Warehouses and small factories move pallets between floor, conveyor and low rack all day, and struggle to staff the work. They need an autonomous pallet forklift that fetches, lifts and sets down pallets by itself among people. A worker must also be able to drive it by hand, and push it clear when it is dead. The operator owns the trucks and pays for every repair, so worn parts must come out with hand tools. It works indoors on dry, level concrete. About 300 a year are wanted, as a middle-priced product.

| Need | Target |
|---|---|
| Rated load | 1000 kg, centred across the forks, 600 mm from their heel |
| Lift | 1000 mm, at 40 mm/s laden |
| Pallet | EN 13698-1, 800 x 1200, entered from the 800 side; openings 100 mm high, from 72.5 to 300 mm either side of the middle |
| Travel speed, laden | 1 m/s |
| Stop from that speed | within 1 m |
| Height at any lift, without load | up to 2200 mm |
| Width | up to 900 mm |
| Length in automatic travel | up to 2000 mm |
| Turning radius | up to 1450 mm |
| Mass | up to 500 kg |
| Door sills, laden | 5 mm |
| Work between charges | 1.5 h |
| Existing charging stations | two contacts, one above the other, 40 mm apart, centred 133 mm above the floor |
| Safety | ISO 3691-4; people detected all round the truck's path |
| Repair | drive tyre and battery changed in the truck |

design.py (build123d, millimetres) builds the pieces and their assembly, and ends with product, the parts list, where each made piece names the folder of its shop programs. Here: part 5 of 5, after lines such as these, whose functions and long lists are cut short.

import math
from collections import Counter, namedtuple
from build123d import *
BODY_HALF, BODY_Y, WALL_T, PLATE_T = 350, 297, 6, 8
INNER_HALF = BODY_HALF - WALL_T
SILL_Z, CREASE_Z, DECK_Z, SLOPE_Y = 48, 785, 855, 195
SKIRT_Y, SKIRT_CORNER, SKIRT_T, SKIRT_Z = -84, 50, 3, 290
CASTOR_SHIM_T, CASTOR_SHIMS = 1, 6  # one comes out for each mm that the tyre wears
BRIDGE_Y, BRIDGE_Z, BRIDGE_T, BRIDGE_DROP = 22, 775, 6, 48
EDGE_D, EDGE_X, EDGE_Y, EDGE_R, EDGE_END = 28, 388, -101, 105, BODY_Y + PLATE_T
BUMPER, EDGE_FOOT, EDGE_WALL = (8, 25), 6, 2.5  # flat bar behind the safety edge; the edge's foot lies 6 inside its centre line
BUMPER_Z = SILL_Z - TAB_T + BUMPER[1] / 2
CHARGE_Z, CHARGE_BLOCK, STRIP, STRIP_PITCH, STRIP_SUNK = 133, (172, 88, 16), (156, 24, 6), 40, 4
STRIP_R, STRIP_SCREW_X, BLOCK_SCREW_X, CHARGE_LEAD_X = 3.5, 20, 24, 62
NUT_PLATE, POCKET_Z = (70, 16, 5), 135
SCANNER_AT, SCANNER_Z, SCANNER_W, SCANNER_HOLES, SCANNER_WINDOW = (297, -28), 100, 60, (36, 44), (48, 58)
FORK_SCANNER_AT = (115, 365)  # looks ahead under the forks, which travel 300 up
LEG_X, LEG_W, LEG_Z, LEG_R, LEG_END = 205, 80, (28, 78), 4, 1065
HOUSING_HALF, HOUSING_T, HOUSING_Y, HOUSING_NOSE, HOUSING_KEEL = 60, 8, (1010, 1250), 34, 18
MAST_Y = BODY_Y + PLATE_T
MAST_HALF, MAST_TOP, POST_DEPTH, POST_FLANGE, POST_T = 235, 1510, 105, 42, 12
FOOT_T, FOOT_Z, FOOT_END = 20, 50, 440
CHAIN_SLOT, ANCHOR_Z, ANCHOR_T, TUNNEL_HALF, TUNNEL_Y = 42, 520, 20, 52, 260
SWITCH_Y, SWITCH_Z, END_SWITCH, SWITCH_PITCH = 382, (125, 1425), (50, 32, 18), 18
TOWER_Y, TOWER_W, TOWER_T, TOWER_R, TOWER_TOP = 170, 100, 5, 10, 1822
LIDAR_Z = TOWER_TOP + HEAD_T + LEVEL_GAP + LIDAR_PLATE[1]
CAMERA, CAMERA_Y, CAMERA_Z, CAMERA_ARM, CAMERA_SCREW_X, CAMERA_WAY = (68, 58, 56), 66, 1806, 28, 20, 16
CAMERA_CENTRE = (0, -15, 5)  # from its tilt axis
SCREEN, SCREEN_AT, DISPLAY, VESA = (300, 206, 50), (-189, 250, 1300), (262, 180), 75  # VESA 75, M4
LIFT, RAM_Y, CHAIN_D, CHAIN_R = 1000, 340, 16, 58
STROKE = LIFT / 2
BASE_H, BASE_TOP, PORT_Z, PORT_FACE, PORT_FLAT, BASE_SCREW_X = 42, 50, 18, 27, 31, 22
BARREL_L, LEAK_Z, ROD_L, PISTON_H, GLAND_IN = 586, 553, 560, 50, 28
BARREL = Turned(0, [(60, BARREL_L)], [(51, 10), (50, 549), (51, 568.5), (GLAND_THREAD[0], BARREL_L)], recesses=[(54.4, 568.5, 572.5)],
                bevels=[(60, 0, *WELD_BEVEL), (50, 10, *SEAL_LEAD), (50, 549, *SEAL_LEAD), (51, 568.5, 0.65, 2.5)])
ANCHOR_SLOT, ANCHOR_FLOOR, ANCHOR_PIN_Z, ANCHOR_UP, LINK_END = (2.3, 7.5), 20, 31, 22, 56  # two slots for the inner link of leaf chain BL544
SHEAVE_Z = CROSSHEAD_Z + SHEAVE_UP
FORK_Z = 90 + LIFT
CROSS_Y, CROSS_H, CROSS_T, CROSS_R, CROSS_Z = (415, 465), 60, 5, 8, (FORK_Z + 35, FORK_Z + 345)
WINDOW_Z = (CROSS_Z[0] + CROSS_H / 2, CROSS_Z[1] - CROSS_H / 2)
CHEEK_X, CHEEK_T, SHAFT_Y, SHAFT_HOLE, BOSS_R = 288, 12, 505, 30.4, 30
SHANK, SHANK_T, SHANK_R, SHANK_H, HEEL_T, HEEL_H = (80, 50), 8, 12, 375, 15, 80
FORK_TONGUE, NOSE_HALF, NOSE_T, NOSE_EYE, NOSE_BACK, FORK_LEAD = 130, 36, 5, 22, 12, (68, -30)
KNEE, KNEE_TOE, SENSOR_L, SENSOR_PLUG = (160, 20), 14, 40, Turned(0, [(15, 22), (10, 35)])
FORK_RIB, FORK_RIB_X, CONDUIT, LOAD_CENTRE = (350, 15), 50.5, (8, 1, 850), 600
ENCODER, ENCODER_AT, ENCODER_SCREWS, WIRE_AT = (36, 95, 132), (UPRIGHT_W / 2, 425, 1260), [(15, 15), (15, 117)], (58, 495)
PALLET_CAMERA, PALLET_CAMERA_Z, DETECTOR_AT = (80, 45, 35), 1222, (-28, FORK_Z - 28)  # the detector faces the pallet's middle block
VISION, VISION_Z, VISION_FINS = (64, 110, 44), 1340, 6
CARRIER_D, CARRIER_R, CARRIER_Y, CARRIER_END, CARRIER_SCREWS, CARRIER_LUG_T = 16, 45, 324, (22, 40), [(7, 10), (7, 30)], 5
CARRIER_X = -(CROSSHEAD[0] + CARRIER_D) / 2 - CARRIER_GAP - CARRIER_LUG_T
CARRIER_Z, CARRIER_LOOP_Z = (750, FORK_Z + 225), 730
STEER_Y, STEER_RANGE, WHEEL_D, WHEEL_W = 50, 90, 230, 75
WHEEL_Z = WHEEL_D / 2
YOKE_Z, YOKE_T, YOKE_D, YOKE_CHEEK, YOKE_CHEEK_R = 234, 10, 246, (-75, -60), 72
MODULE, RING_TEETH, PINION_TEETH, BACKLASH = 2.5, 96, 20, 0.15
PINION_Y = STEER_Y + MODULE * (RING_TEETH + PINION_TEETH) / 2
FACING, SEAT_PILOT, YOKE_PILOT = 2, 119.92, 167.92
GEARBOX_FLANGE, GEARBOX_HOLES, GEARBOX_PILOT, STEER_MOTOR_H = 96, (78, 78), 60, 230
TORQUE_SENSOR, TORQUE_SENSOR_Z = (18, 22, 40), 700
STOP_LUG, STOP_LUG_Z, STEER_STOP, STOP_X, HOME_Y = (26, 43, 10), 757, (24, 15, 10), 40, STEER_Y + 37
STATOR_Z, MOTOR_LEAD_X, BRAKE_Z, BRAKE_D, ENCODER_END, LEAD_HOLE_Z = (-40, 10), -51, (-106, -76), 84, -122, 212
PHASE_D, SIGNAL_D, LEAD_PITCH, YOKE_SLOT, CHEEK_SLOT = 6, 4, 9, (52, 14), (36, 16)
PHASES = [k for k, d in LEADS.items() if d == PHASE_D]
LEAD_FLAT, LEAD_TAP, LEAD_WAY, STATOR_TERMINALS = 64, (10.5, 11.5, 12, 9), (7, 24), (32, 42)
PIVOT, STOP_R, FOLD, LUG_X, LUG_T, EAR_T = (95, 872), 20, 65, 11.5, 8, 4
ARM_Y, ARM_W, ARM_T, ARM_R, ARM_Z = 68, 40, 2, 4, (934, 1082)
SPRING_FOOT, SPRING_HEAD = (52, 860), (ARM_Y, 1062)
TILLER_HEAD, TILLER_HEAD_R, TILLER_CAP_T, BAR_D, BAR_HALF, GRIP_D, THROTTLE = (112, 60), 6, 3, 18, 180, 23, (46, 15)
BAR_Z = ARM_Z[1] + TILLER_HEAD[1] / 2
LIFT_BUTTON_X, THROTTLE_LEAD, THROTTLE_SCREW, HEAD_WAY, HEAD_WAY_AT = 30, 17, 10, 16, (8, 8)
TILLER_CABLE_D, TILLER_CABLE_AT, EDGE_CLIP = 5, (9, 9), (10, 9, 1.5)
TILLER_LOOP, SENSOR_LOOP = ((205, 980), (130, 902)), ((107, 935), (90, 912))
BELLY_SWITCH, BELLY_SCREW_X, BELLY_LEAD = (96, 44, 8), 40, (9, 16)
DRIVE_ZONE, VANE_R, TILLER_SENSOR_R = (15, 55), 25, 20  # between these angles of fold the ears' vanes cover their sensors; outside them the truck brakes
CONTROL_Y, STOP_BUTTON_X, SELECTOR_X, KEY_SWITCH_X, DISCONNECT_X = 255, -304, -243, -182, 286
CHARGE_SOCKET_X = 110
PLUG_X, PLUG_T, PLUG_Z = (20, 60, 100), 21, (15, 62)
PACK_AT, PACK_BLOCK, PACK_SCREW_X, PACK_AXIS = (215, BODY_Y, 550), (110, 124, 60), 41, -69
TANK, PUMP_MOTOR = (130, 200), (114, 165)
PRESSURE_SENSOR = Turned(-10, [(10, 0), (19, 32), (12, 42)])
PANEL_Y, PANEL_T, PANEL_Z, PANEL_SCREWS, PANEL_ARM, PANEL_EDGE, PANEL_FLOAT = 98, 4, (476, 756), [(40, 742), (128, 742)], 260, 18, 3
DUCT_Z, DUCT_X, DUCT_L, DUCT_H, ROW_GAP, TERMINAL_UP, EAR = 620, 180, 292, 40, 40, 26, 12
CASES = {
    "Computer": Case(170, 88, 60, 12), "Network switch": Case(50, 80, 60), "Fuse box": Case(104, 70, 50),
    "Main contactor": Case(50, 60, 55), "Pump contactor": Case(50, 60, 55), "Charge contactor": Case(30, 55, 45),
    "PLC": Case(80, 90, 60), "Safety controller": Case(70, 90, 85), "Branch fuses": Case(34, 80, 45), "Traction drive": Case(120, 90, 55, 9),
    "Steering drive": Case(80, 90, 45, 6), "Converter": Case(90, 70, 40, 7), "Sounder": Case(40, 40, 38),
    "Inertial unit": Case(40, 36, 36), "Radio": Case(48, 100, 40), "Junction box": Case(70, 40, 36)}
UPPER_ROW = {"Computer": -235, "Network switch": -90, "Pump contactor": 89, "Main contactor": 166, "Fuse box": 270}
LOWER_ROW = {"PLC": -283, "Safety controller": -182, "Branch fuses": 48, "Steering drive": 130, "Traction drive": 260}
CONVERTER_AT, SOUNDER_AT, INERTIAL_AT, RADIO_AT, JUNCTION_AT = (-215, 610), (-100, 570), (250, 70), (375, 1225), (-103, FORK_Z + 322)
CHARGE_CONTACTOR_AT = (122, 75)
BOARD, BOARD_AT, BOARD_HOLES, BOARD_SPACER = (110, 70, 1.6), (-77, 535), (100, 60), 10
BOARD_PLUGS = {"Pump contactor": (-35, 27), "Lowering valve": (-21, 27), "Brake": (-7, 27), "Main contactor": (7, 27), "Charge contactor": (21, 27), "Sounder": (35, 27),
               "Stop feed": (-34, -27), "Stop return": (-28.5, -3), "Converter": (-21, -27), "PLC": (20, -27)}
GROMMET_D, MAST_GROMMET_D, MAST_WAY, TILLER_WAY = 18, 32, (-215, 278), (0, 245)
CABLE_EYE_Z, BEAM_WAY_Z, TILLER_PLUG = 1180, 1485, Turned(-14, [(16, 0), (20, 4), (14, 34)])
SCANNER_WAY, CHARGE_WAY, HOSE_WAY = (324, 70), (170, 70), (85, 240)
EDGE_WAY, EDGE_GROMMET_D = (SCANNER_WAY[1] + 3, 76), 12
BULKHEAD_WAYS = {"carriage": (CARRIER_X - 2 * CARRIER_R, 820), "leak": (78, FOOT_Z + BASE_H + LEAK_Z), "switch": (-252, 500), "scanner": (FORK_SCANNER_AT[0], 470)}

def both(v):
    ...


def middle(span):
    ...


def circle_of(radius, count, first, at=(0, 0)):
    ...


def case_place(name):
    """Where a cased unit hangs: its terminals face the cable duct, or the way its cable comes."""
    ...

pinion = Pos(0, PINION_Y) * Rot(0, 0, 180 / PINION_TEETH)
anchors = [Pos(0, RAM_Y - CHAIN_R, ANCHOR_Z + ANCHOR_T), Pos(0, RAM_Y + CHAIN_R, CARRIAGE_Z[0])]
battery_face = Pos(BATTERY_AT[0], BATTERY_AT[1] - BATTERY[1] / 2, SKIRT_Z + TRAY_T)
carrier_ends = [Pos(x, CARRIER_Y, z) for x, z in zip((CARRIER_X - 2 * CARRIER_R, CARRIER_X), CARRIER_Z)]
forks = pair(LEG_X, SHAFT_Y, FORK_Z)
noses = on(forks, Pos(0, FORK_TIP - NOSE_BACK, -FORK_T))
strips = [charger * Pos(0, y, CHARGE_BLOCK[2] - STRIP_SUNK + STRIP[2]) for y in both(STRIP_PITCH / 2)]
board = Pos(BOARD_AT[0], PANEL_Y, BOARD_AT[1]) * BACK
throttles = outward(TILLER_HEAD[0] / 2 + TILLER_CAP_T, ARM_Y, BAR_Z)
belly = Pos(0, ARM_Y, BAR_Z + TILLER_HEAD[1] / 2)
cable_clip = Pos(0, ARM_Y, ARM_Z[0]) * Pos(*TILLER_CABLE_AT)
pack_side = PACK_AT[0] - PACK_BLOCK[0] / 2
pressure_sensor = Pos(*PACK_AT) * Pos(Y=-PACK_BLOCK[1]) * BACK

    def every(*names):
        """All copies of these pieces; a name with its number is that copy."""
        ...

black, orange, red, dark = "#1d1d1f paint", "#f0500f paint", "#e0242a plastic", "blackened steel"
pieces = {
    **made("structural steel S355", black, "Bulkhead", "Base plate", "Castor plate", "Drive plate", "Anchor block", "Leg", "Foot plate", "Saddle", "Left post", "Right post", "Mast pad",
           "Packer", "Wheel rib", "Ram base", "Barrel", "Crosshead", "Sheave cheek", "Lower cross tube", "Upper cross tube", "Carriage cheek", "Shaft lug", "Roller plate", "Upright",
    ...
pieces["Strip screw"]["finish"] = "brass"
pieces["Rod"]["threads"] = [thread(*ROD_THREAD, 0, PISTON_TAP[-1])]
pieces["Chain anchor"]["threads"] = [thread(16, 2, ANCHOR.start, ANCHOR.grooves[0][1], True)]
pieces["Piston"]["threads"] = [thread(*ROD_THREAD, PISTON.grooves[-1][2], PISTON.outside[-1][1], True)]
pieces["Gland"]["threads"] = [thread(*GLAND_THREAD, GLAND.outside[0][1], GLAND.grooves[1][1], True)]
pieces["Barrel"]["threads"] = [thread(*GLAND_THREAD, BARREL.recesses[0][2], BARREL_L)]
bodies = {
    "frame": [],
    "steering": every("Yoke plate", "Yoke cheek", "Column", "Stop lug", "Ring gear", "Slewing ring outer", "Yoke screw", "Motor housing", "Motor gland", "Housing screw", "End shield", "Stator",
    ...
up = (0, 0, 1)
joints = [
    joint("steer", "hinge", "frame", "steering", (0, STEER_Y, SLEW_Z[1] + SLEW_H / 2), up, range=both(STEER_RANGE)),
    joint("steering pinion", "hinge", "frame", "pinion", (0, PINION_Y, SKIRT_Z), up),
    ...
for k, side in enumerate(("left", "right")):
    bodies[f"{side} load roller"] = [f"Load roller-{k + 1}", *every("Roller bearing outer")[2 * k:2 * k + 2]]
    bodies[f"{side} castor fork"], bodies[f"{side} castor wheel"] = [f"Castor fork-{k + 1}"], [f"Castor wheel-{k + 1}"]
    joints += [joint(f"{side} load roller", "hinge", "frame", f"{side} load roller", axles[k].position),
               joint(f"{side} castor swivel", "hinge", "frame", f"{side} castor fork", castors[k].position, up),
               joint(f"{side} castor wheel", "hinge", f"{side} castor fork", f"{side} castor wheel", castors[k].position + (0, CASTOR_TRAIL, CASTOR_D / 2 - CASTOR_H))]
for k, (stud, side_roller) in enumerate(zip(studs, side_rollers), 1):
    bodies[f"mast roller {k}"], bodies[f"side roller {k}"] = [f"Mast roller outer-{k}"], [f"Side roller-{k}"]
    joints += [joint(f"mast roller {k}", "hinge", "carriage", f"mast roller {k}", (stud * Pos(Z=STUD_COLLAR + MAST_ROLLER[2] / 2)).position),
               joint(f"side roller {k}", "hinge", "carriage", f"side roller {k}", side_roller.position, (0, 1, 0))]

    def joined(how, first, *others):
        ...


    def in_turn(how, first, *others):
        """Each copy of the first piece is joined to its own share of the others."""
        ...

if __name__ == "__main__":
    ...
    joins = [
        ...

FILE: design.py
        *joined("weld", "Tiller base", "Tiller socket", "Tiller lug"), *joined("weld", "Tiller arm", "Tiller guard", "Tiller ear", "Tiller head"), *joined("weld", "Tiller cap", "Tiller head", "Tiller bar"),
        *joined("weld", "Ledge rim", "Ledge top", "Ledge foot"), *joined("weld", "Bumper", "Bumper tab"),
        *in_turn("press", "Load roller", "Roller bearing outer"), *joined("press", "Sheave", "Sheave bearing outer"),
        *joined("glue", "Bumper", "Safety edge"), *joined("glue", "Column", "Torque sensor"),
        *joined("press", "Motor housing", "End shield"), *joined("press", "Rotor shaft", "Rotor bearing inner"), *joined("press", "Wheel hub", "Hub seal", "Hub bearing outer"),
        *joined("glue", "Motor housing", "Stator"), *joined("glue", "Rotor shaft", "Rotor", "Magnet carrier"), *joined("glue", "Magnet carrier", "Encoder magnet"),
        *joined("press", "Tiller lug", "Tiller stop pin", "Spring foot pin"), *joined("press", "Tiller arm", "Spring head pin"),
        *joined("press", "Tiller bar", "Grip"), *joined("press", "Drive plate", "Steering dowel"), *joined("clamp", "Tiller cable clip", "Tiller arm"),
        *in_turn("snap", "Load axle", "Axle circlip"), *joined("snap", "Sheave pin", "Sheave circlip"),
        *joined("snap", "Fork shaft", "Shaft circlip"), *joined("snap", "Pivot pin", "Pivot circlip"), *in_turn("snap", "Chain pin", "Chain pin clip"),
        *joined("rests", "Pallet", "Fork blade"), *joined("rests", "Carton", "Pallet"),
    ]

    def way(body, d, start, axes, *stops):
        """Points of a cable that runs along one axis after another to each stop, with bends of over three diameters."""
        corners = [Vector(*start)]
        for axis, stop in zip(axes, stops):
            corners.append(Vector(*[stop if name == axis else v for name, v in zip("xyz", corners[-1])]))
        legs = [(b - a).normalized() for a, b in zip(corners, corners[1:])]
        points = [(corners[0], legs[0])]
        for corner, before, after in zip(corners[1:], legs, legs[1:]):
            points += [(corner - before * 3.2 * d, before), (corner + after * 3.2 * d, after)]
        return [[body, list(point), list(leg)] for point, leg in points + [(corners[-1], legs[-1])]]

    def cable(d, *stretches, finish="black rubber"):
        return {"d": d, "finish": finish, "through": [point for body, *route in stretches for point in way(body, d, *route)]}

    def fixed(d, *route, **look):
        return cable(d, ("frame", *route), **look)

    def terminal(name, x=0):
        """On the unit's terminal strip, x to the right of its middle."""
        return (case_place(name) * Pos(Z=TERMINAL_UP)).position + (x, 0, 0)

    def link(d, a, b, level=0, **look):
        """From terminal to terminal along the duct."""
        return fixed(d, a, "z", b.Z, **look) if abs(a.X - b.X) < 0.1 else fixed(d, a, "zxz", DUCT_Z + level, b.X, b.Z, **look)

    def out(start, lane, axes, *stops):
        """From a terminal through the panel into a lane behind it, and on."""
        return "frame", start, "zy" + axes, DUCT_Z, PANEL_Y + lane, *stops

    def plug(name, height, axes, *stops):
        """From a socket of the output board, and on."""
        return "frame", (board * Pos(*BOARD_PLUGS[name], BOARD_SPACER + BOARD[2])).position, "y" + axes, PANEL_Y - height, *stops

    def pole(side):
        return battery_face.position + (PLUG_X[-1], -PLUG_T / 2, middle(PLUG_Z) + 11 * side)

    def coil(name, x, level):
        end = terminal(name, x)
        return cable(3, plug(name, TERMINAL_UP, "zxz", DUCT_Z + level, end.X, end.Z))

    def up_the_mast(d, start, lane, level, x, y, axes, *stops):
        return cable(d, out(start, lane, "xzyz" + axes, MAST_WAY[0] + x, DUCT_Z + level, MAST_WAY[1] + y, *stops))

    def into_the_tower(start, lane, level, x, y, side, axes, *stops):
        """Up the post, along the inside of the top beam and out through its grommet."""
        x, y = MAST_WAY[0] + x, MAST_WAY[1] + y
        return cable(5, out(start, lane, "xzyz", x, DUCT_Z + level, y, SCREEN_AT[2]), ("frame", (x, y + 16, in_beam - 60), "zxzy" + axes, in_beam, 2.6 * side, BEAM_WAY_Z, *stops))

    def down_the_column(lead, axes, *stops):
        """Beside the column and through the slewing ring; the loop above it is free to twist, and the yoke's grommet holds the lead clear of the tyre."""
        return ("steering", (-28, STEER_Y + 7 * lead, SKIRT_Z + 50), "z", SKIRT_Z + 20), ("steering", (MOTOR_LEAD_X, STEER_Y + LEAD_PITCH * lead, YOKE_Z + YOKE_T + FACING + 3), axes, *stops)

    def to_fork_tip(side, x, axes, *stops):
        return cable(4, ("carriage", terminal("Junction box", x), axes + "zyxy", *stops, FORK_Z + FORK_LEAD[1], HOUSING_Y[1] + 100, side * LEG_X, noses[0].position.Y - SENSOR_L - SENSOR_PLUG.outside[-1][1]))

    def energy_chain():
        """From its fixed end to its moving one. The bend travels half as far as the forks, as the ram does."""
        bend = [["ram", [CARRIER_X - CARRIER_R + x, CARRIER_Y, CARRIER_LOOP_Z + z], [-z / CARRIER_R, 0, x / CARRIER_R]] for x, z in circle_of(CARRIER_R, 8, 180)[:5]]
        return [["frame", list(carrier_ends[0].position), (0, 0, -1)], *bend, ["carriage", list(carrier_ends[1].position), up]]

    def into_the_tiller(d, body, start, loop):
        """Up from a plug or sensor, over a slack loop, and through the clip to the splice in the arm."""
        slack = [[holder, [start[0], *at], (0, -1, 0)] for holder, at in zip((body, "steering"), loop)]
        return {"d": d, "finish": "black rubber", "through": [*way(body, d, start, "z", start[2] + 12), *slack, *way("tiller", d, cable_clip.position - (0, 0, 4), "z", splice.Z)]}

    plus, splice = dict(finish="red plastic"), cable_clip.position + (0, 0, 10)
    pump_y, pump_z, lead_x = BODY_Y + PACK_AXIS - PUMP_MOTOR[0] / 2 - 6, PACK_AT[2] + 160, LEG_X - FORK_LEAD[0]
    battery_bus = pole(1) + (0, 0, 8)
    in_beam, under_tube, before_tube, over_battery = BEAM_WAY_Z - 33, WINDOW_Z[1] - 7, CROSS_Y[1] + 7, 440
    # Rails: 48 V from the battery through the disconnect and the fuse box, 45 A running and 98 A peak; 24 V, 8 A, from the converter (4 A, fuse 10 A), which the key switches on;
    # 5 V for encoders from each drive. The main contactor precharges the drives and feeds the branch fuses: traction drive (55 A peak from the rail for 70 A in the hub motor,
    # fuse 50 A, cores of 6 mm2; its encoder), steering drive (14 A for 17 A in the servo, fuse 15 A; its encoder) and pump contactor (pump, 25 A, fuse 30 A).
    # The steering drive's current limit is set to those 17 A, which give the axis its peak torque: column and stops are sized for that.
    # Charge goes to the battery's own port, ahead of the disconnect: from the strips through the charge contactor, or from the deck's socket when the battery is flat.
    # The battery reports charge, current and temperature to the PLC by CAN: the truck docks at 20%, and at 10% sets its load down and parks, ahead of the cut-off.
    # The output board switches the three contactor coils, lowering valve, brake and sounder. The safety controller reads stop button, safety edge, three scanners, selector,
    # belly switch and tiller sensors, and speed and steering angle from the drives. By these it picks the scanners' fields (travel each way, aisle, dock and pallet at
    # 0.3 m/s, by hand). It stops the truck by the drives' safe torque off, and by opening both feed and return of brake, lowering valve, pump contactor and main
    # contactor, so that two contacts in series cut the pump. It reads a mirror contact of each, and allows no restart if one has welded; the drives' logic stays on 24 V.
    # The scanners miss a wedge beside each flank: steered over 30 degrees, the truck is held to 0.3 m/s, sounds, and needs the fields round both wedges clear.
    # The PLC reads throttles, lift buttons, radio, home and end sensors, the pressure sensor (it refuses a load over the rating) and the column's torque sensor (the servo
    # follows the hand), and it reads back the brake's and the lowering valve's output. Lidar, cameras and carriage sensors reach the computer by the switch.
    cables = [
        fixed(7, pole(1), "xyzx", pole(1).X + 23, TUNNEL_Y - 7, DECK_Z - 55, DISCONNECT_X - 30, **plus),
        cable(7, out(terminal("Fuse box", DISCONNECT_X - UPPER_ROW["Fuse box"]), 35, "zy", DECK_Z - 55, CONTROL_Y - 22), **plus),
        cable(7, out(terminal("Fuse box", 4), 50, "xzyx", pole(-1).X + 34, pole(-1).Z, pole(-1).Y, pole(-1).X)),
        link(7, terminal("Fuse box", -40), terminal("Main contactor", 18), 16, **plus),
        link(7, terminal("Main contactor", -3), terminal("Branch fuses", -12), 6, **plus),
        link(6, terminal("Branch fuses", 4), terminal("Traction drive", -45), -10, **plus),
        link(6, terminal("Fuse box", -21), terminal("Traction drive", -11)),
        link(5, terminal("Branch fuses", 12), terminal("Steering drive", 33), -20, **plus),
        link(5, terminal("Fuse box", -30), terminal("Steering drive", 22)),
        link(6, terminal("Branch fuses", -4), terminal("Pump contactor", 18), -2, **plus),
        cable(6, out(terminal("Pump contactor", 2), 28, "xzy", PACK_AT[0] - 20, pump_z, pump_y), **plus),
        cable(6, out(terminal("Fuse box", 27), 26, "xzy", PACK_AT[0] + 20, pump_z, pump_y)),
        # Charging: each strip comes with its lead soldered on, and is changed with it.
        fixed(6, terminal("Charge contactor", -10), "yzyxzx", PANEL_Y, over_battery - 40, pole(0).Y - 4, pole(0).X + 50, pole(0).Z, pole(0).X, **plus),
        fixed(4, terminal("Charge contactor", -3), "yzyz", PANEL_Y + 40, over_battery, CONTROL_Y, DECK_Z - 45, **plus),
        cable(4, out(terminal("Fuse box", -9), 50, "xyz", CHARGE_SOCKET_X - 4, CONTROL_Y, DECK_Z - 45)),
        fixed(6, terminal("Charge contactor", 10), "yxzyzyxy", CHARGE_WAY[1] + 40, CHARGE_WAY[0] - 4, SKIRT_Z + 70, CHARGE_WAY[1], CHARGE_Z + STRIP_PITCH / 2, SKIRT_Y + 18, CHARGE_LEAD_X, strips[1].position.Y + STRIP[2], **plus),
        cable(6, out(terminal("Fuse box", 37), 42, "xzyzyxy", CHARGE_WAY[0] + 4, over_battery, CHARGE_WAY[1], CHARGE_Z - STRIP_PITCH / 2, SKIRT_Y + 18, CHARGE_LEAD_X, strips[0].position.Y + STRIP[2])),
        # Control supply and buses, each a cable of several cores
        cable(5, out(terminal("Fuse box", 46), 58, "xzyz", CONVERTER_AT[0] + 30, DUCT_Z + 40, BODY_Y - TERMINAL_UP, CONVERTER_AT[1])),
        cable(5, out(terminal("Computer", 10), 40, "zyz", DUCT_Z + 40, BODY_Y - TERMINAL_UP, CONVERTER_AT[1])),
        cable(5, out(terminal("PLC", 34), 40, "zyz", DUCT_Z + 40, BODY_Y - TERMINAL_UP, CONVERTER_AT[1])),
        cable(4, plug("Converter", 44, "zyxzyz", DUCT_Z - 8, PANEL_Y + 70, CONVERTER_AT[0] + 10, DUCT_Z + 30, BODY_Y - TERMINAL_UP, CONVERTER_AT[1])),
        *[cable(3, plug(name, height, "zxz", DUCT_Z - 26, terminal("Safety controller", x).X, DUCT_Z - ROW_GAP)) for name, height, x in (("Stop feed", 32, 30), ("Stop return", 22, 24))],
        cable(4, plug("PLC", 32, "zxz", DUCT_Z - 12, terminal("PLC", 27).X, DUCT_Z - ROW_GAP)),
        link(5, terminal("Computer", 70), terminal("Network switch", -18), 20),
        link(5, terminal("Computer", -28), terminal("PLC", 20)),
        link(4, terminal("PLC", 14), terminal("Safety controller", -31), -22),
        link(4, terminal("PLC", 8), terminal("Steering drive", -26), 10),
        cable(4, out(terminal("PLC", -37.5), 68, "xzyx", battery_bus.X + 13, battery_bus.Z, battery_bus.Y, battery_bus.X)),
        link(4, terminal("Safety controller", 17), terminal("Steering drive", -34), -17),
        link(4, terminal("Steering drive", 12), terminal("Traction drive", -30), -26),
        cable(4, out(terminal("Computer", 50), 20, "xzy", INERTIAL_AT[0], SKIRT_Z + TERMINAL_UP, INERTIAL_AT[1])),
        # Outputs
        coil("Main contactor", -20, 28), coil("Pump contactor", -16, 24),
        cable(3, plug("Charge contactor", TERMINAL_UP, "zyxzy", DUCT_Z - 10, PANEL_Y + 30, terminal("Charge contactor", 3).X, SKIRT_Z + TERMINAL_UP, CHARGE_CONTACTOR_AT[1])),
        cable(4, plug("Lowering valve", TERMINAL_UP, "zyxyzx", DUCT_Z - 10, PANEL_Y + 44, INNER_HALF - 9, BODY_Y + PACK_AXIS, PACK_AT[2], PACK_AT[0] + PACK_BLOCK[0] / 2 + 50)),
        cable(3, plug("Sounder", TERMINAL_UP, "zyxyz", DUCT_Z - 10, PANEL_Y + 90, SOUNDER_AT[0], BODY_Y - TERMINAL_UP, SOUNDER_AT[1])),
        # Steering servo, hub motor, encoder and brake
        cable(6, out(terminal("Steering drive", -4), PINION_Y - PANEL_Y, "xz", 14, SKIRT_Z + STEER_MOTOR_H), finish="orange plastic"),
        cable(5, out(terminal("Steering drive", -15), 64, "xyz", -14, PINION_Y, SKIRT_Z + STEER_MOTOR_H)),
        *[cable(PHASE_D, out(terminal("Traction drive", 20 - 5 * k), 35, "zxy", over_battery - 22 + 4 * k, -52 + 4 * k, PANEL_Y), *down_the_column(k, "z", WHEEL_Z + STATOR_TERMINALS[1]), finish="orange plastic") for k in PHASES],
        cable(SIGNAL_D, out(terminal("Traction drive", 42), 26, "zxy", over_battery + 10, -70, PANEL_Y), *down_the_column(-1, "zxz", LEAD_HOLE_Z, ENCODER_END + 6, WHEEL_Z + 15.5)),
        cable(SIGNAL_D, plug("Brake", TERMINAL_UP, "zyzy", DUCT_Z - 10, PANEL_Y + 20, over_battery - 10, PANEL_Y), *down_the_column(1, "zxz", LEAD_HOLE_Z, middle(BRAKE_Z) - 6, WHEEL_Z + 39.5)),
        # Stop circuit, deck and tiller
        link(3, terminal("Main contactor", 8), terminal("Safety controller", 33), -6), link(3, terminal("Pump contactor", -8), terminal("Safety controller", 27), 14),
        *[cable(5, out(terminal("Safety controller", 5 * side - 2), 30, "xzyzy", side * SCANNER_WAY[0], over_battery, SCANNER_WAY[1] - 2, POCKET_Z, SCANNER_AT[1] + SCANNER_W / 2 - 2)) for side in both(1)],
        cable(5, out(terminal("Safety controller", 10), 60, "xzyzy", *BULKHEAD_WAYS["scanner"], MAST_Y + 14, SCANNER_Z + 14, FORK_SCANNER_AT[1] - SCANNER_W / 2 + 1)),
        cable(3, out(terminal("Safety controller", -2), 38, "xzyzxzx", -SCANNER_WAY[0], over_battery - 8, *EDGE_WAY, -BODY_HALF - 12, BUMPER_Z, EDGE_FOOT - EDGE_X)),
        *[cable(4, out(start, 24, "xyz", x, CONTROL_Y - 20, DUCT_Z + 80), ("frame", (x, CONTROL_Y, DECK_Z - 60), "z", DECK_Z - 45))
          for start, x in ((terminal("Safety controller", -25), STOP_BUTTON_X), (terminal("Safety controller", -19), SELECTOR_X))],
        cable(4, ("frame", terminal("Converter", 40), "z", DUCT_Z + 80), ("frame", (KEY_SWITCH_X, CONTROL_Y, DECK_Z - 60), "z", DECK_Z - 45)),
        cable(4, out(terminal("PLC", 2), 16, "xzy", *PACK_AT[::2], pressure_sensor.position.Y - PRESSURE_SENSOR.outside[-1][1])),
        cable(3, out(terminal("PLC", -4), 60, "xzy", -8, TORQUE_SENSOR_Z - 30, PANEL_Y + 20), ("steering", (0, STEER_Y + TORQUE_SENSOR[1] + 3, TORQUE_SENSOR_Z), "y", STEER_Y + TORQUE_SENSOR[1])),
        cable(3, out(terminal("PLC", -9), 32, "xzyz", 0, BRIDGE_Z + 18, HOME_Y, BRIDGE_Z + 6)),
        *[cable(4, out(start, 80 + x, "xyz", TILLER_WAY[0] - x, TILLER_WAY[1], DECK_Z + TILLER_PLUG.start)) for start, x in ((terminal("PLC", -15), 3), (terminal("Safety controller", -13), -3))],
        into_the_tiller(TILLER_CABLE_D, "frame", (*TILLER_WAY, DECK_Z + TILLER_PLUG.outside[-1][1]), TILLER_LOOP),
        *[cable(1.5, ("tiller", splice, "zxyz", BAR_Z - THROTTLE_LEAD, x, ARM_Y + 22, BAR_Z + THROTTLE_LEAD - 6)) for x in both(LIFT_BUTTON_X)],
        *[cable(1.5, ("tiller", splice, "zx", BAR_Z - THROTTLE_LEAD, side * 20), ("tiller", (side * 45, ARM_Y, BAR_Z - THROTTLE_LEAD), "x", at.position.X)) for side, at in zip(both(1), throttles)],
        cable(1.5, ("tiller", splice, "z", ARM_Z[1] + 6), ("tiller", belly.position + (*BELLY_LEAD, -TILLER_HEAD[1] / 2 - 4), "z", belly.position.Z)),
        *[into_the_tiller(1.5, "steering", (x, PIVOT[0] + TILLER_SENSOR_R, PIVOT[1] + 4), SENSOR_LOOP) for x in both(LUG_X - 5)],
        # Mast
        up_the_mast(6, terminal("Computer", -60), 22, 100, 0, -7, "y", SCREEN_AT[2] - 75, SCREEN_AT[1]),
        into_the_tower(terminal("Network switch", 4), 24, 90, 6, 1, -1, "z", TOWER_Y, LIDAR_Z),
        into_the_tower(terminal("Network switch", 14), 36, 80, 1, 7, 1, "zy", TOWER_Y - 20, CAMERA_Z, CAMERA_Y + CAMERA_CENTRE[1] + CAMERA[1] / 2),
        up_the_mast(4, terminal("PLC", -21), 28, 70, -5, 5, "xyz", RADIO_AT[1] - 16, *terminal("Radio")),
        up_the_mast(4, terminal("PLC", -27), 34, 110, -7, -1, "xy", SWITCH_Z[1], -MAST_HALF - 14, CROSS_Y[0] - 3 - END_SWITCH[0]),
        cable(4, out(terminal("PLC", -33), 20, "xzyzy", *BULKHEAD_WAYS["switch"], MAST_Y + 20, SWITCH_Z[0], CROSS_Y[0] - 3 - END_SWITCH[0])),
        {"d": 6, "finish": "black rubber", "through": [
            *cable(6, out(terminal("Network switch", -8), 100, "xzyz", *BULKHEAD_WAYS["carriage"], CARRIER_Y, CARRIER_Z[0] + CARRIER_END[1]))["through"], *energy_chain(),
            *way("carriage", 6, carrier_ends[1].position + (0, 0, CARRIER_END[1]), "zxyz", JUNCTION_AT[1] - 30, *terminal("Junction box"))]},
        {"d": CARRIER_D, "finish": "black plastic", "through": energy_chain()},
        cable(4, ("carriage", terminal("Junction box", 26), "zyxy", DETECTOR_AT[1], CROSS_Y[0] + 1, DETECTOR_AT[0], CROSS_Y[1] + NOSE_T - SENSOR_L)),
        cable(4, ("carriage", terminal("Junction box", 32), "zxy", under_tube - 12, 3 - VISION[0] / 2, CROSS_Y[1] - CROSS_T - VISION[2])),
        cable(4, ("carriage", terminal("Junction box", 20), "zyxz", under_tube, before_tube, 0, PALLET_CAMERA_Z + PALLET_CAMERA[1] / 2)),
        cable(4, ("carriage", terminal("Junction box", -14), "zyxzx", under_tube, before_tube + 10, 20, ENCODER_AT[2] + 70, ENCODER_AT[0])),
        to_fork_tip(-1, -7, "zx", under_tube - 20, -lead_x),
        to_fork_tip(1, 12, "zyxzy", under_tube, before_tube + 5, lead_x, under_tube - 40, CROSS_Y[0] - 6),
        fixed(12, (0, RAM_Y - PORT_FACE - 34, FOOT_Z + PORT_Z), "yxzx", HOSE_WAY[1], HOSE_WAY[0], PACK_AT[2] - 10, pack_side - 34),
        fixed(6, (BARREL.outside[0][0] / 2 + 18, RAM_Y, BULKHEAD_WAYS["leak"][1]), "xyzx", BULKHEAD_WAYS["leak"][0], BODY_Y - 25, PACK_AT[2] + 18, pack_side - 18),
        {"d": CHAIN_D, "finish": dark, "through": [
            ["frame", list(anchors[0].position + (0, 0, ANCHOR_UP + LINK_END)), up],
            *[["ram", [0, RAM_Y - y, SHEAVE_Z + z], [0, z / CHAIN_R, y / CHAIN_R]] for y, z in circle_of(CHAIN_R, 8, 0)[:5]],
            ["carriage", list(anchors[1].position + (0, 0, ANCHOR_UP + LINK_END)), (0, 0, -1)]]},
        cable(1, ("carriage", (*WIRE_AT, ENCODER_AT[2]), "z", ENCODER_AT[2] - 10), ("frame", (*WIRE_AT, FOOT_Z + 30), "z", FOOT_Z + 21)),
    ]

    def fit(side, travel, *names):
        """One step for each name: its copies come from that side."""
        way_in = {"above": up, "below": (0, 0, -1), "left": (-1, 0, 0), "right": (1, 0, 0), "ahead": (0, 1, 0), "behind": (0, -1, 0)}[side]
        return [{"put": every(*name.split("+")), "from": way_in, "travel": travel} for name in names]

    def group(name, first, *steps):
        return {"group": name, "steps": [{"put": every(*first.split("+"))}, *steps]}

    def fit_case(side, name):
        k = 2 * list(CASES).index(name)
        return fit(side, 100, name, f"Case screw-{k + 1}+Case screw-{k + 2}")

    def fit_units(side):
        return [step for name, x in {**UPPER_ROW, **LOWER_ROW}.items() if x * side > 0 for step in fit_case("behind", name)]

    def fit_scanner(k):
        screws = "+".join(every("Scanner screw")[4 * k - 4:4 * k])
        return [group(f"scanner {k}", f"Scanner bracket-{k}", *fit("above", 20, f"Scanner-{k}"), *fit("below", 20, screws)),
                *fit("above", 260, f"@scanner {k}", f"Scanner bracket screw-{2 * k - 1}+Scanner bracket screw-{2 * k}")]

    def bearing(name, k):
        return f"{name} inner-{k}+{name} outer-{k}"

    sides = [(1, "left", "right"), (2, "right", "left")]
    order = [{"put": every("Bulkhead")}, *fit("behind", 100, "Base plate", "Castor plate", "Drive plate", "Anchor block", "Chain tunnel"), *fit("left", 50, "Left wall"), *fit("right", 50, "Right wall"),
             *fit("behind", 400, "Gear case wall-1", "Gear case wall-2", "Gear case floor", "Scanner pocket"), group("skirt", "Skirt", *fit("ahead", 100, "Hatch jamb")), *fit("behind", 120, "@skirt"),
             group("bridge", "Bridge", *fit("below", 60, "Steering stop")), *fit("above", 150, "@bridge", "Deck rail"), *fit("ahead", 50, "Foot plate", "Saddle", "Carrier lug"), *fit("above", 80, "Leg"),
             *fit("ahead", 100, "Left post", "Right post"), *fit("left", 30, "Mast pad"), *fit("behind", 30, "Cable eye"), *fit("above", 60, "Packer"),
             *fit("above", 80, "Left wheel cheek", "Right wheel cheek", "Wheel rib")]
    for k, outside, inside in sides:
        order += [group(f"load roller {k}", f"Load roller-{k}", *fit(inside, 30, bearing("Roller bearing", 2 * k - 1)), *fit(outside, 30, bearing("Roller bearing", 2 * k))),
                  *fit("above", 100, f"@load roller {k}", f"Axle spacer-{2 * k - 1}+Axle spacer-{2 * k}"), *fit(outside, 140, f"Load axle-{k}"), *fit(inside, 15, f"Axle circlip-{k}"),
                  *fit("below", 150, *[f"Castor shim-{k * CASTOR_SHIMS - n}" for n in range(CASTOR_SHIMS)], f"Castor top-{k}+Castor fork-{k}+Castor wheel-{k}")]
    order += [
        *fit("below", 120, "Castor screw"),
        group("piston", "Piston", *fit("above", 55, "Piston seal"), *fit("below", 25, "Piston guide ring"), *fit("above", 40, "Rod")),
        group("gland", "Gland", *fit("below", 25, "Gland O ring", "Rod seal"), *fit("above", 30, "Rod guide ring", "Wiper")),
        group("crosshead", "Crosshead", *fit("above", 30, "Sheave cheek")),
        group("sheave", "Sheave", *fit("left", 30, bearing("Sheave bearing", 1)), *fit("right", 30, "Sheave shim-3", bearing("Sheave bearing", 2))),
        group("ram", "Ram base", *fit("above", 20, "Barrel"), *fit("above", 80, "@piston"), *fit("above", ROD_L + 20, "@gland"), *fit("above", 120, "@crosshead", "Crosshead screw"),
              *fit("right", 30, "Leak fitting-1"), *fit("behind", 30, "Pressure fitting-1")),
        {"put": ["@ram"], "path": [(0, 0, 5.5), (0, 200, 0)]},
        *fit("below", 50, "Ram screw"), *fit("ahead", 120, "U bolt"), *fit("behind", 50, "U bolt nut"),
        *[group(f"anchor {k}", f"Chain anchor-{k}", *fit("above", 40, f"Chain end link-{k}"), *fit("right", 40, f"Chain pin-{k}"), *fit("above", 40, f"Chain pin clip-{k}"),
                *fit("below", 70, f"Anchor lock nut-{k}")) for k in (1, 2)],
        *fit("above", 380, "@anchor 1"), *fit("below", 30, "Anchor nut-1"),
        group("carriage", "Lower cross tube", *fit("above", 30, "Upright", "Upper cross tube"), *fit("behind", 40, "Roller plate"), *fit("below", 30, "Chain lug"), *fit("ahead", 30, "Shaft lug", "Detector plate"),
              *[step for k, outside, _ in sides for step in fit(outside, 40, f"Carriage cheek-{k}")], *fit("behind", 40, "Carrier arm"),
              *[step for k, outside, _ in sides for n in (k, k + 2) for step in fit(outside, 40, f"Mast roller inner-{n}")],
              *[step for k, outside, _ in sides for n in (k, k + 2) for step in fit(outside, 40, f"Mast roller outer-{n}+Side roller-{n}")],
              *fit("behind", 60, "Vision unit"), *fit("ahead", 20, "Vision unit screw"), *fit("left", 25, "Energy chain end-2", "Energy chain screw-3+Energy chain screw-4"),
              *fit("ahead", 60, "Pallet detector", "Pallet camera"), *fit("behind", 60, "Pallet camera screw"), *fit("right", 60, "Height encoder", "Height encoder screw"), *fit_case("behind", "Junction box")),
        *fit("left", 25, "Energy chain end-1", "Energy chain screw-1+Energy chain screw-2"), *fit_scanner(3), *fit("above", 500, "@carriage"),
        *fit("above", 480, "@anchor 2"), *fit("below", 40, "Anchor nut-2"),
        *fit("behind", 150, "@sheave", "Sheave shim-1+Sheave shim-2"), *fit("right", 90, "Sheave pin"), *fit("left", 15, "Sheave circlip"),
        *[step for k in (1, 2) for step in [group(f"fork {k}", f"Fork blade-{k}", *fit("above", 30, f"Fork shank-{k}"), *fit("behind", 30, f"Fork heel-{k}"), *fit("below", 30, f"Fork nose-{k}"),
                                                  *fit("below", 70, f"Fork conduit-{k}", f"Left fork rib-{k}+Fork rib-{k}"),
                                                  *fit("ahead", 90, f"Left fork knee-{k}+Fork knee-{k}", f"Fork tip sensor-{k}+Fork tip plug-{k}")), *fit("ahead", 100, f"@fork {k}")]],
        *fit("above", 60, "Fork sleeve"), *fit("right", 640, "Fork shaft"), *fit("left", 15, "Shaft circlip-1"), *fit("right", 15, "Shaft circlip-2"),
        *fit("left", 40, "End switch", "End switch screw"), *fit("above", 20, "Wire eye"),
        group("lidar", "Lidar plate", *fit("above", 20, "Lidar+Lidar window"), *fit("above", 40, "Levelling screw"), *fit("below", 40, "Lidar screw", "Levelling nut", "Levelling lock nut")),
        group("shelf", "Tower shelf", *fit("below", 50, "Gusset")),
        group("tower", "Tower foot", *fit("above", 50, "Tower", "Head plate"), *fit("below", 20, "@shelf"), *fit("above", 50, "Tower screw", "Lidar grommet", "@lidar"),
              *fit("behind", 80, "Camera grommet", "Camera bracket", "Camera bracket screw", "Obstacle camera"), *fit("left", 20, "Camera screw-1"), *fit("right", 20, "Camera screw-2")),
        group("top beam", "Top beam", *fit("ahead", 150, "Stop block"), *fit("below", 20, "Beam tab")),
        *fit("above", 80, "@top beam", "Beam shim"), *fit("left", 50, "Beam screw-1+Beam screw-3"), *fit("right", 50, "Beam screw-2+Beam screw-4"),
        *fit("behind", 50, "@tower"), *fit("ahead", 30, "Shelf screw", "Beam grommet"), *fit("above", 15, "Mast grommet-2"),
        group("screen", "Screen+Screen glass", *fit("ahead", 20, "Screen bracket", "Screen screw"), *fit("above", 20, "Antenna")),
        *fit("left", 250, "@screen"), *fit("left", 30, "Screen bracket screw"), *fit_case("left", "Radio"),
        *fit_case("behind", "Converter"), *fit_case("behind", "Sounder"),
        group("steering motor", "Steering motor+Steering shaft", {"put": every("Pinion key"), "from": list(pinion.x_axis.direction), "travel": 20}, *fit("below", 30, "Pinion", "Pinion washer", "Pinion screw")),
        {"put": ["@steering motor"], "path": [(0, 0, 60), (0, -350, 0)]}, *fit("above", 250, "Steering motor screw"),
        group("rotor", "Rotor shaft", *fit("left", 120, "Rotor", bearing("Rotor bearing", 1), "Magnet carrier", "Encoder magnet"), *fit("right", 50, bearing("Rotor bearing", 2))),
        group("wheel", "Wheel hub", *fit("right", 90, bearing("Hub bearing", 1), "Hub spacer", bearing("Hub bearing", 2)), *fit("left", 20, "Hub seal")),
        # Tyre, reducer and hub go on from one side, after the motor is shut, and so come off without opening it.
        group("hub drive", "Motor housing", *fit("left", 130, "Stator", "@rotor", "Bearing spring", "End shield"), *fit("above", 30, "Motor gland-2", "Motor gland-1+Motor gland-3"),
              *fit("right", 90, "@wheel", "Reducer case+Reducer input+Reducer output", "Reducer screw"), *fit("right", 150, "Tyre", "Cup shim", "Drive cup", "Hub screw", "Cup screw")),
        group("drive", "Yoke plate", *fit("below", 30, "Yoke cheek"), *fit("above", 90, "Column", "Stop lug"), *fit("above", 620, "Ring gear", "Slewing ring outer+Slewing ring inner"), *fit("below", 50, "Yoke screw"),
              *fit("below", 20, "Yoke grommet"), *fit("left", 25, "Cheek grommet"), *fit("ahead", 20, "Torque sensor"),
              {"put": ["@hub drive"], "path": [(51.5, 0, 0), (0, 0, -220)]}, *fit("left", 60, "Housing screw", "Brake+Brake disc", "Brake screw", "Motor encoder", "Motor encoder screw")),
        *fit("above", 40, "Steering dowel", "Slewing seat", "Seat washer", "Seat screw"),
        *fit("below", 800, "@drive"), *fit("above", 50, "Slewing screw"), *fit("above", 70, "Home sensor", "Column bush", "Bush washer", "Bush screw"),
        group("power pack", "Power pack", *fit("left", 30, "Pressure fitting-2", "Leak fitting-2"), *fit("behind", 30, "Pressure sensor")),
        {"put": ["@power pack"], "path": [(0, -10, 0), (0, 0, -24), (0, -400, 0)]}, *fit("ahead", 40, "Power pack screw"), *fit_case("above", "Inertial unit"), *fit_case("above", "Charge contactor"),
        *[{"put": every(name), "path": [(0, 0, 20), (0, -300, 0)]} for name in ("Battery tray", "Battery strap")], *fit("above", 30, "Strap screw"),
        group("left panel", "Left panel", *fit("behind", 20, "Edge trim-1", "Board spacer", "Output board", "Board screw"), *fit_units(-1)),
        group("right panel", "Right panel", *fit("behind", 20, "Edge trim-2"), *fit_units(1)),
        *fit("behind", 280, "@left panel", "@right panel"), *fit("left", 20, "Side screw-1+Side screw-3"), *fit("right", 20, "Side screw-2+Side screw-4"), *fit("behind", 100, "Panel screw"),
        {"put": every("Pocket grommet"), "path": [(0, -50, 0), (0, 0, 200)]}, *fit_scanner(1), *fit_scanner(2),
        group("hatch", "Hatch", *fit("ahead", 20, "Nut plate"), *fit("behind", 30, "Charging grommet", "Charging block", "Charging block screw", "Charging strip", "Strip screw")),
        *fit("behind", 30, "@hatch", "Hatch screw", "Skirt cap"),
        *fit("above", 15, "Scanner grommet", "Large grommet"), *fit("ahead", 15, "Bulkhead grommet"),
        # The battery goes in last of all that the cover hides, and so comes out first.
        *fit("behind", 400, "Battery+Battery plug"), *fit("behind", 140, "Battery stop"), *fit("above", 30, "Battery stop screw"),
        group("ledge", "Ledge rim", *fit("below", 20, "Ledge foot"), *fit("above", 20, "Ledge top")),
        *fit("above", 30, "@ledge"), {"put": every("Ledge screw"), "path": [(0, 0, 40), (0, -150, 0)]},
        group("deck", "Deck", *fit("above", 60, "Stop button+Stop button head", "Mode selector+Selector knob", "Key switch+Switch key", "Charging socket", "Mast grommet-1", "Tiller connector"),
              *fit("below", 50, "Panel nut", "Connector nut", "Disconnect"), *fit("above", 40, "Disconnect screw", "Disconnect knob")),
        *fit("above", 90, "@deck"), *fit("above", 20, "Deck screw"), {"put": every("Cover"), "path": [(0, 0, 45), (0, -320, 0)]}, *fit("above", 20, "Cover screw"),
        group("tiller arm", "Tiller arm", *fit("above", 20, "Tiller head"), *fit("behind", 20, "Tiller guard"), *[step for k, outside, _ in sides for step in fit(outside, 20, f"Tiller ear-{k}", f"Tiller cap-{k}")], *fit("right", 260, "Tiller bar"),
              *[step for k, outside, _ in sides for step in fit(outside, 130, f"Throttle-{k}", f"Grip-{k}")], *fit("ahead", 30, "Throttle screw", "Lift button"), *fit("above", 20, "Belly switch", "Belly switch screw"),
              *fit("below", 160, "Handle grommet", "Gas spring tube+Gas spring rod"), *fit("right", 50, "Spring head pin"), *fit("below", 90, "Tiller cable clip")),
        group("tiller", "Tiller base", *fit("below", 20, "Tiller socket"), *fit("above", 60, "Tiller lug"),
              *[{"put": [sensor], "path": [(-x, 0, 0), (0, 40, 0)]} for sensor, x in zip(every("Tiller sensor"), both(LUG_T))],
              *fit("above", 60, "@tiller arm"), *fit("right", 70, "Pivot pin", "Tiller stop pin", "Spring foot pin"), *fit("left", 15, "Pivot circlip")),
        *fit("above", 50, "@tiller"), *fit("right", 50, "Tiller screw"),
        group("bumper", "Bumper", *fit("below", 20, "Bumper tab"), *fit("behind", 425, "Safety edge")), *fit("left", 15, "Edge grommet"),
        *fit("below", 40, "@bumper", "Bumper screw"), *fit("above", 120, "Pallet", "Carton"),
    ]

    product = {
        "name": "Autonomous pallet stacker, 1000 kg",
        "yearly": 300,

        "pieces": pieces,
        "bodies": bodies,
        "joins": joins,
        "joints": joints,
        "loops": [{"between": ["gas spring tube", "tiller"], "at": (0, *SPRING_HEAD), "axis": (1, 0, 0)}],
        "stops": [{"joint": "lift", "at": -LIFT, "between": ["Roller plate-1", "Leg-1"]},
                  {"joint": "ram", "at": 0, "between": ["Piston-1", "Gland-1"]}, {"joint": "ram", "at": -STROKE, "between": ["Piston-1", "Ram base-1"]},
                  {"joint": "steer", "at": STEER_RANGE, "between": ["Stop lug-1", "Steering stop-1"]}, {"joint": "steer", "at": -STEER_RANGE, "between": ["Stop lug-1", "Steering stop-2"]},
                  *[{"joint": "tiller", "at": at, "between": ["Tiller ear-1", "Tiller stop pin-1"]} for at in (0, FOLD)]],
        "couples": [{"follows": "steering pinion", "drive": "steer", "ratio": -RING_TEETH / PINION_TEETH, "between": ["Pinion-1", "Ring gear-1"]},
                    {"follows": "traction rotor", "drive": "traction", "ratio": 36, "between": ["Reducer input-1", "Reducer output-1"], "unit": True},
                    {"follows": "ram", "drive": "lift", "ratio": STROKE / LIFT, "cable": True},
                    *[{"follows": f"mast roller {k}", "drive": "lift", "between": [f"Mast roller outer-{k}", f"{side} post-1"], "friction": True} for k, side in enumerate(2 * ("Left", "Right"), 1)]],
        "drives": [{"joint": "traction", "by": ["Stator-1", "Rotor-1"], "rated": 91, "peak": 234, "speed": 533, "brake": True},
                   {"joint": "steer", "by": ["Steering motor-1", "Steering shaft-1"], "rated": 150, "peak": 300, "speed": 90},
                   # Forces at the forks; the brake is the power pack's check valve
                   {"joint": "lift", "by": ["Barrel-1", "Rod-1"], "rated": 11500, "peak": 12200, "speed": 40, "brake": True}],
        "tools": [{"on": "Fork blade-1", "at": (0, SHAFT_Y + SHANK[1] / 2 + LOAD_CENTRE, FORK_Z), "payload_kg": 1000}],
        "rolls": {"along": (0, 1, 0), "driven_by": "traction",
                  "wheels": [["traction", "Tyre-1"], *[[f"{side} {name.lower()}", f"{name}-{k}"] for k, side, _ in sides for name in ("Load roller", "Castor wheel")]]},
        "cables": cables,
        "order": order,
        "carries": [{"on": every("Fork blade"), "newtons": 9810}],
        "show": [{"move": {"lift": -800}, "seconds": 1.5}, {"move": {"traction": 360}, "seconds": 1.2}, {"move": {"lift": -LIFT}, "seconds": 0.6},
                 {"move": {"steer": 70, "tiller": 45}, "seconds": 0.8}, {"move": {"steer": -70}, "seconds": 1}, {"move": {"steer": 0, "tiller": 0, "lift": -800}, "seconds": 0.8},
                 {"move": {"traction": 0}, "seconds": 1.2}, {"move": {"lift": 0}, "seconds": 1.5}],
        "spec": {"grams": 450000, "volts": 48, "watts": 2100, "mates": [["Screen bracket-1", "VESA 75"]],
                 "flows": [{"of": "oil", "bar": 130, "in": (0, RAM_Y - PORT_FACE - 30, FOOT_Z + PORT_Z), "out": (0, RAM_Y, FOOT_Z + BASE_TOP + 10), "bore": 5}],
                 "loads": [{"in": "Barrel-1", "bar": 160}, {"joint": "steer", "newton_metres": 300}, {"joint": "tiller", "newtons": 400},
                           *[{"on": blade, "newtons": 4905, "at": list(at.position + (0, SHANK[1] / 2 + LOAD_CENTRE, 0))} for blade, at in zip(every("Fork blade"), forks)]]},
    }
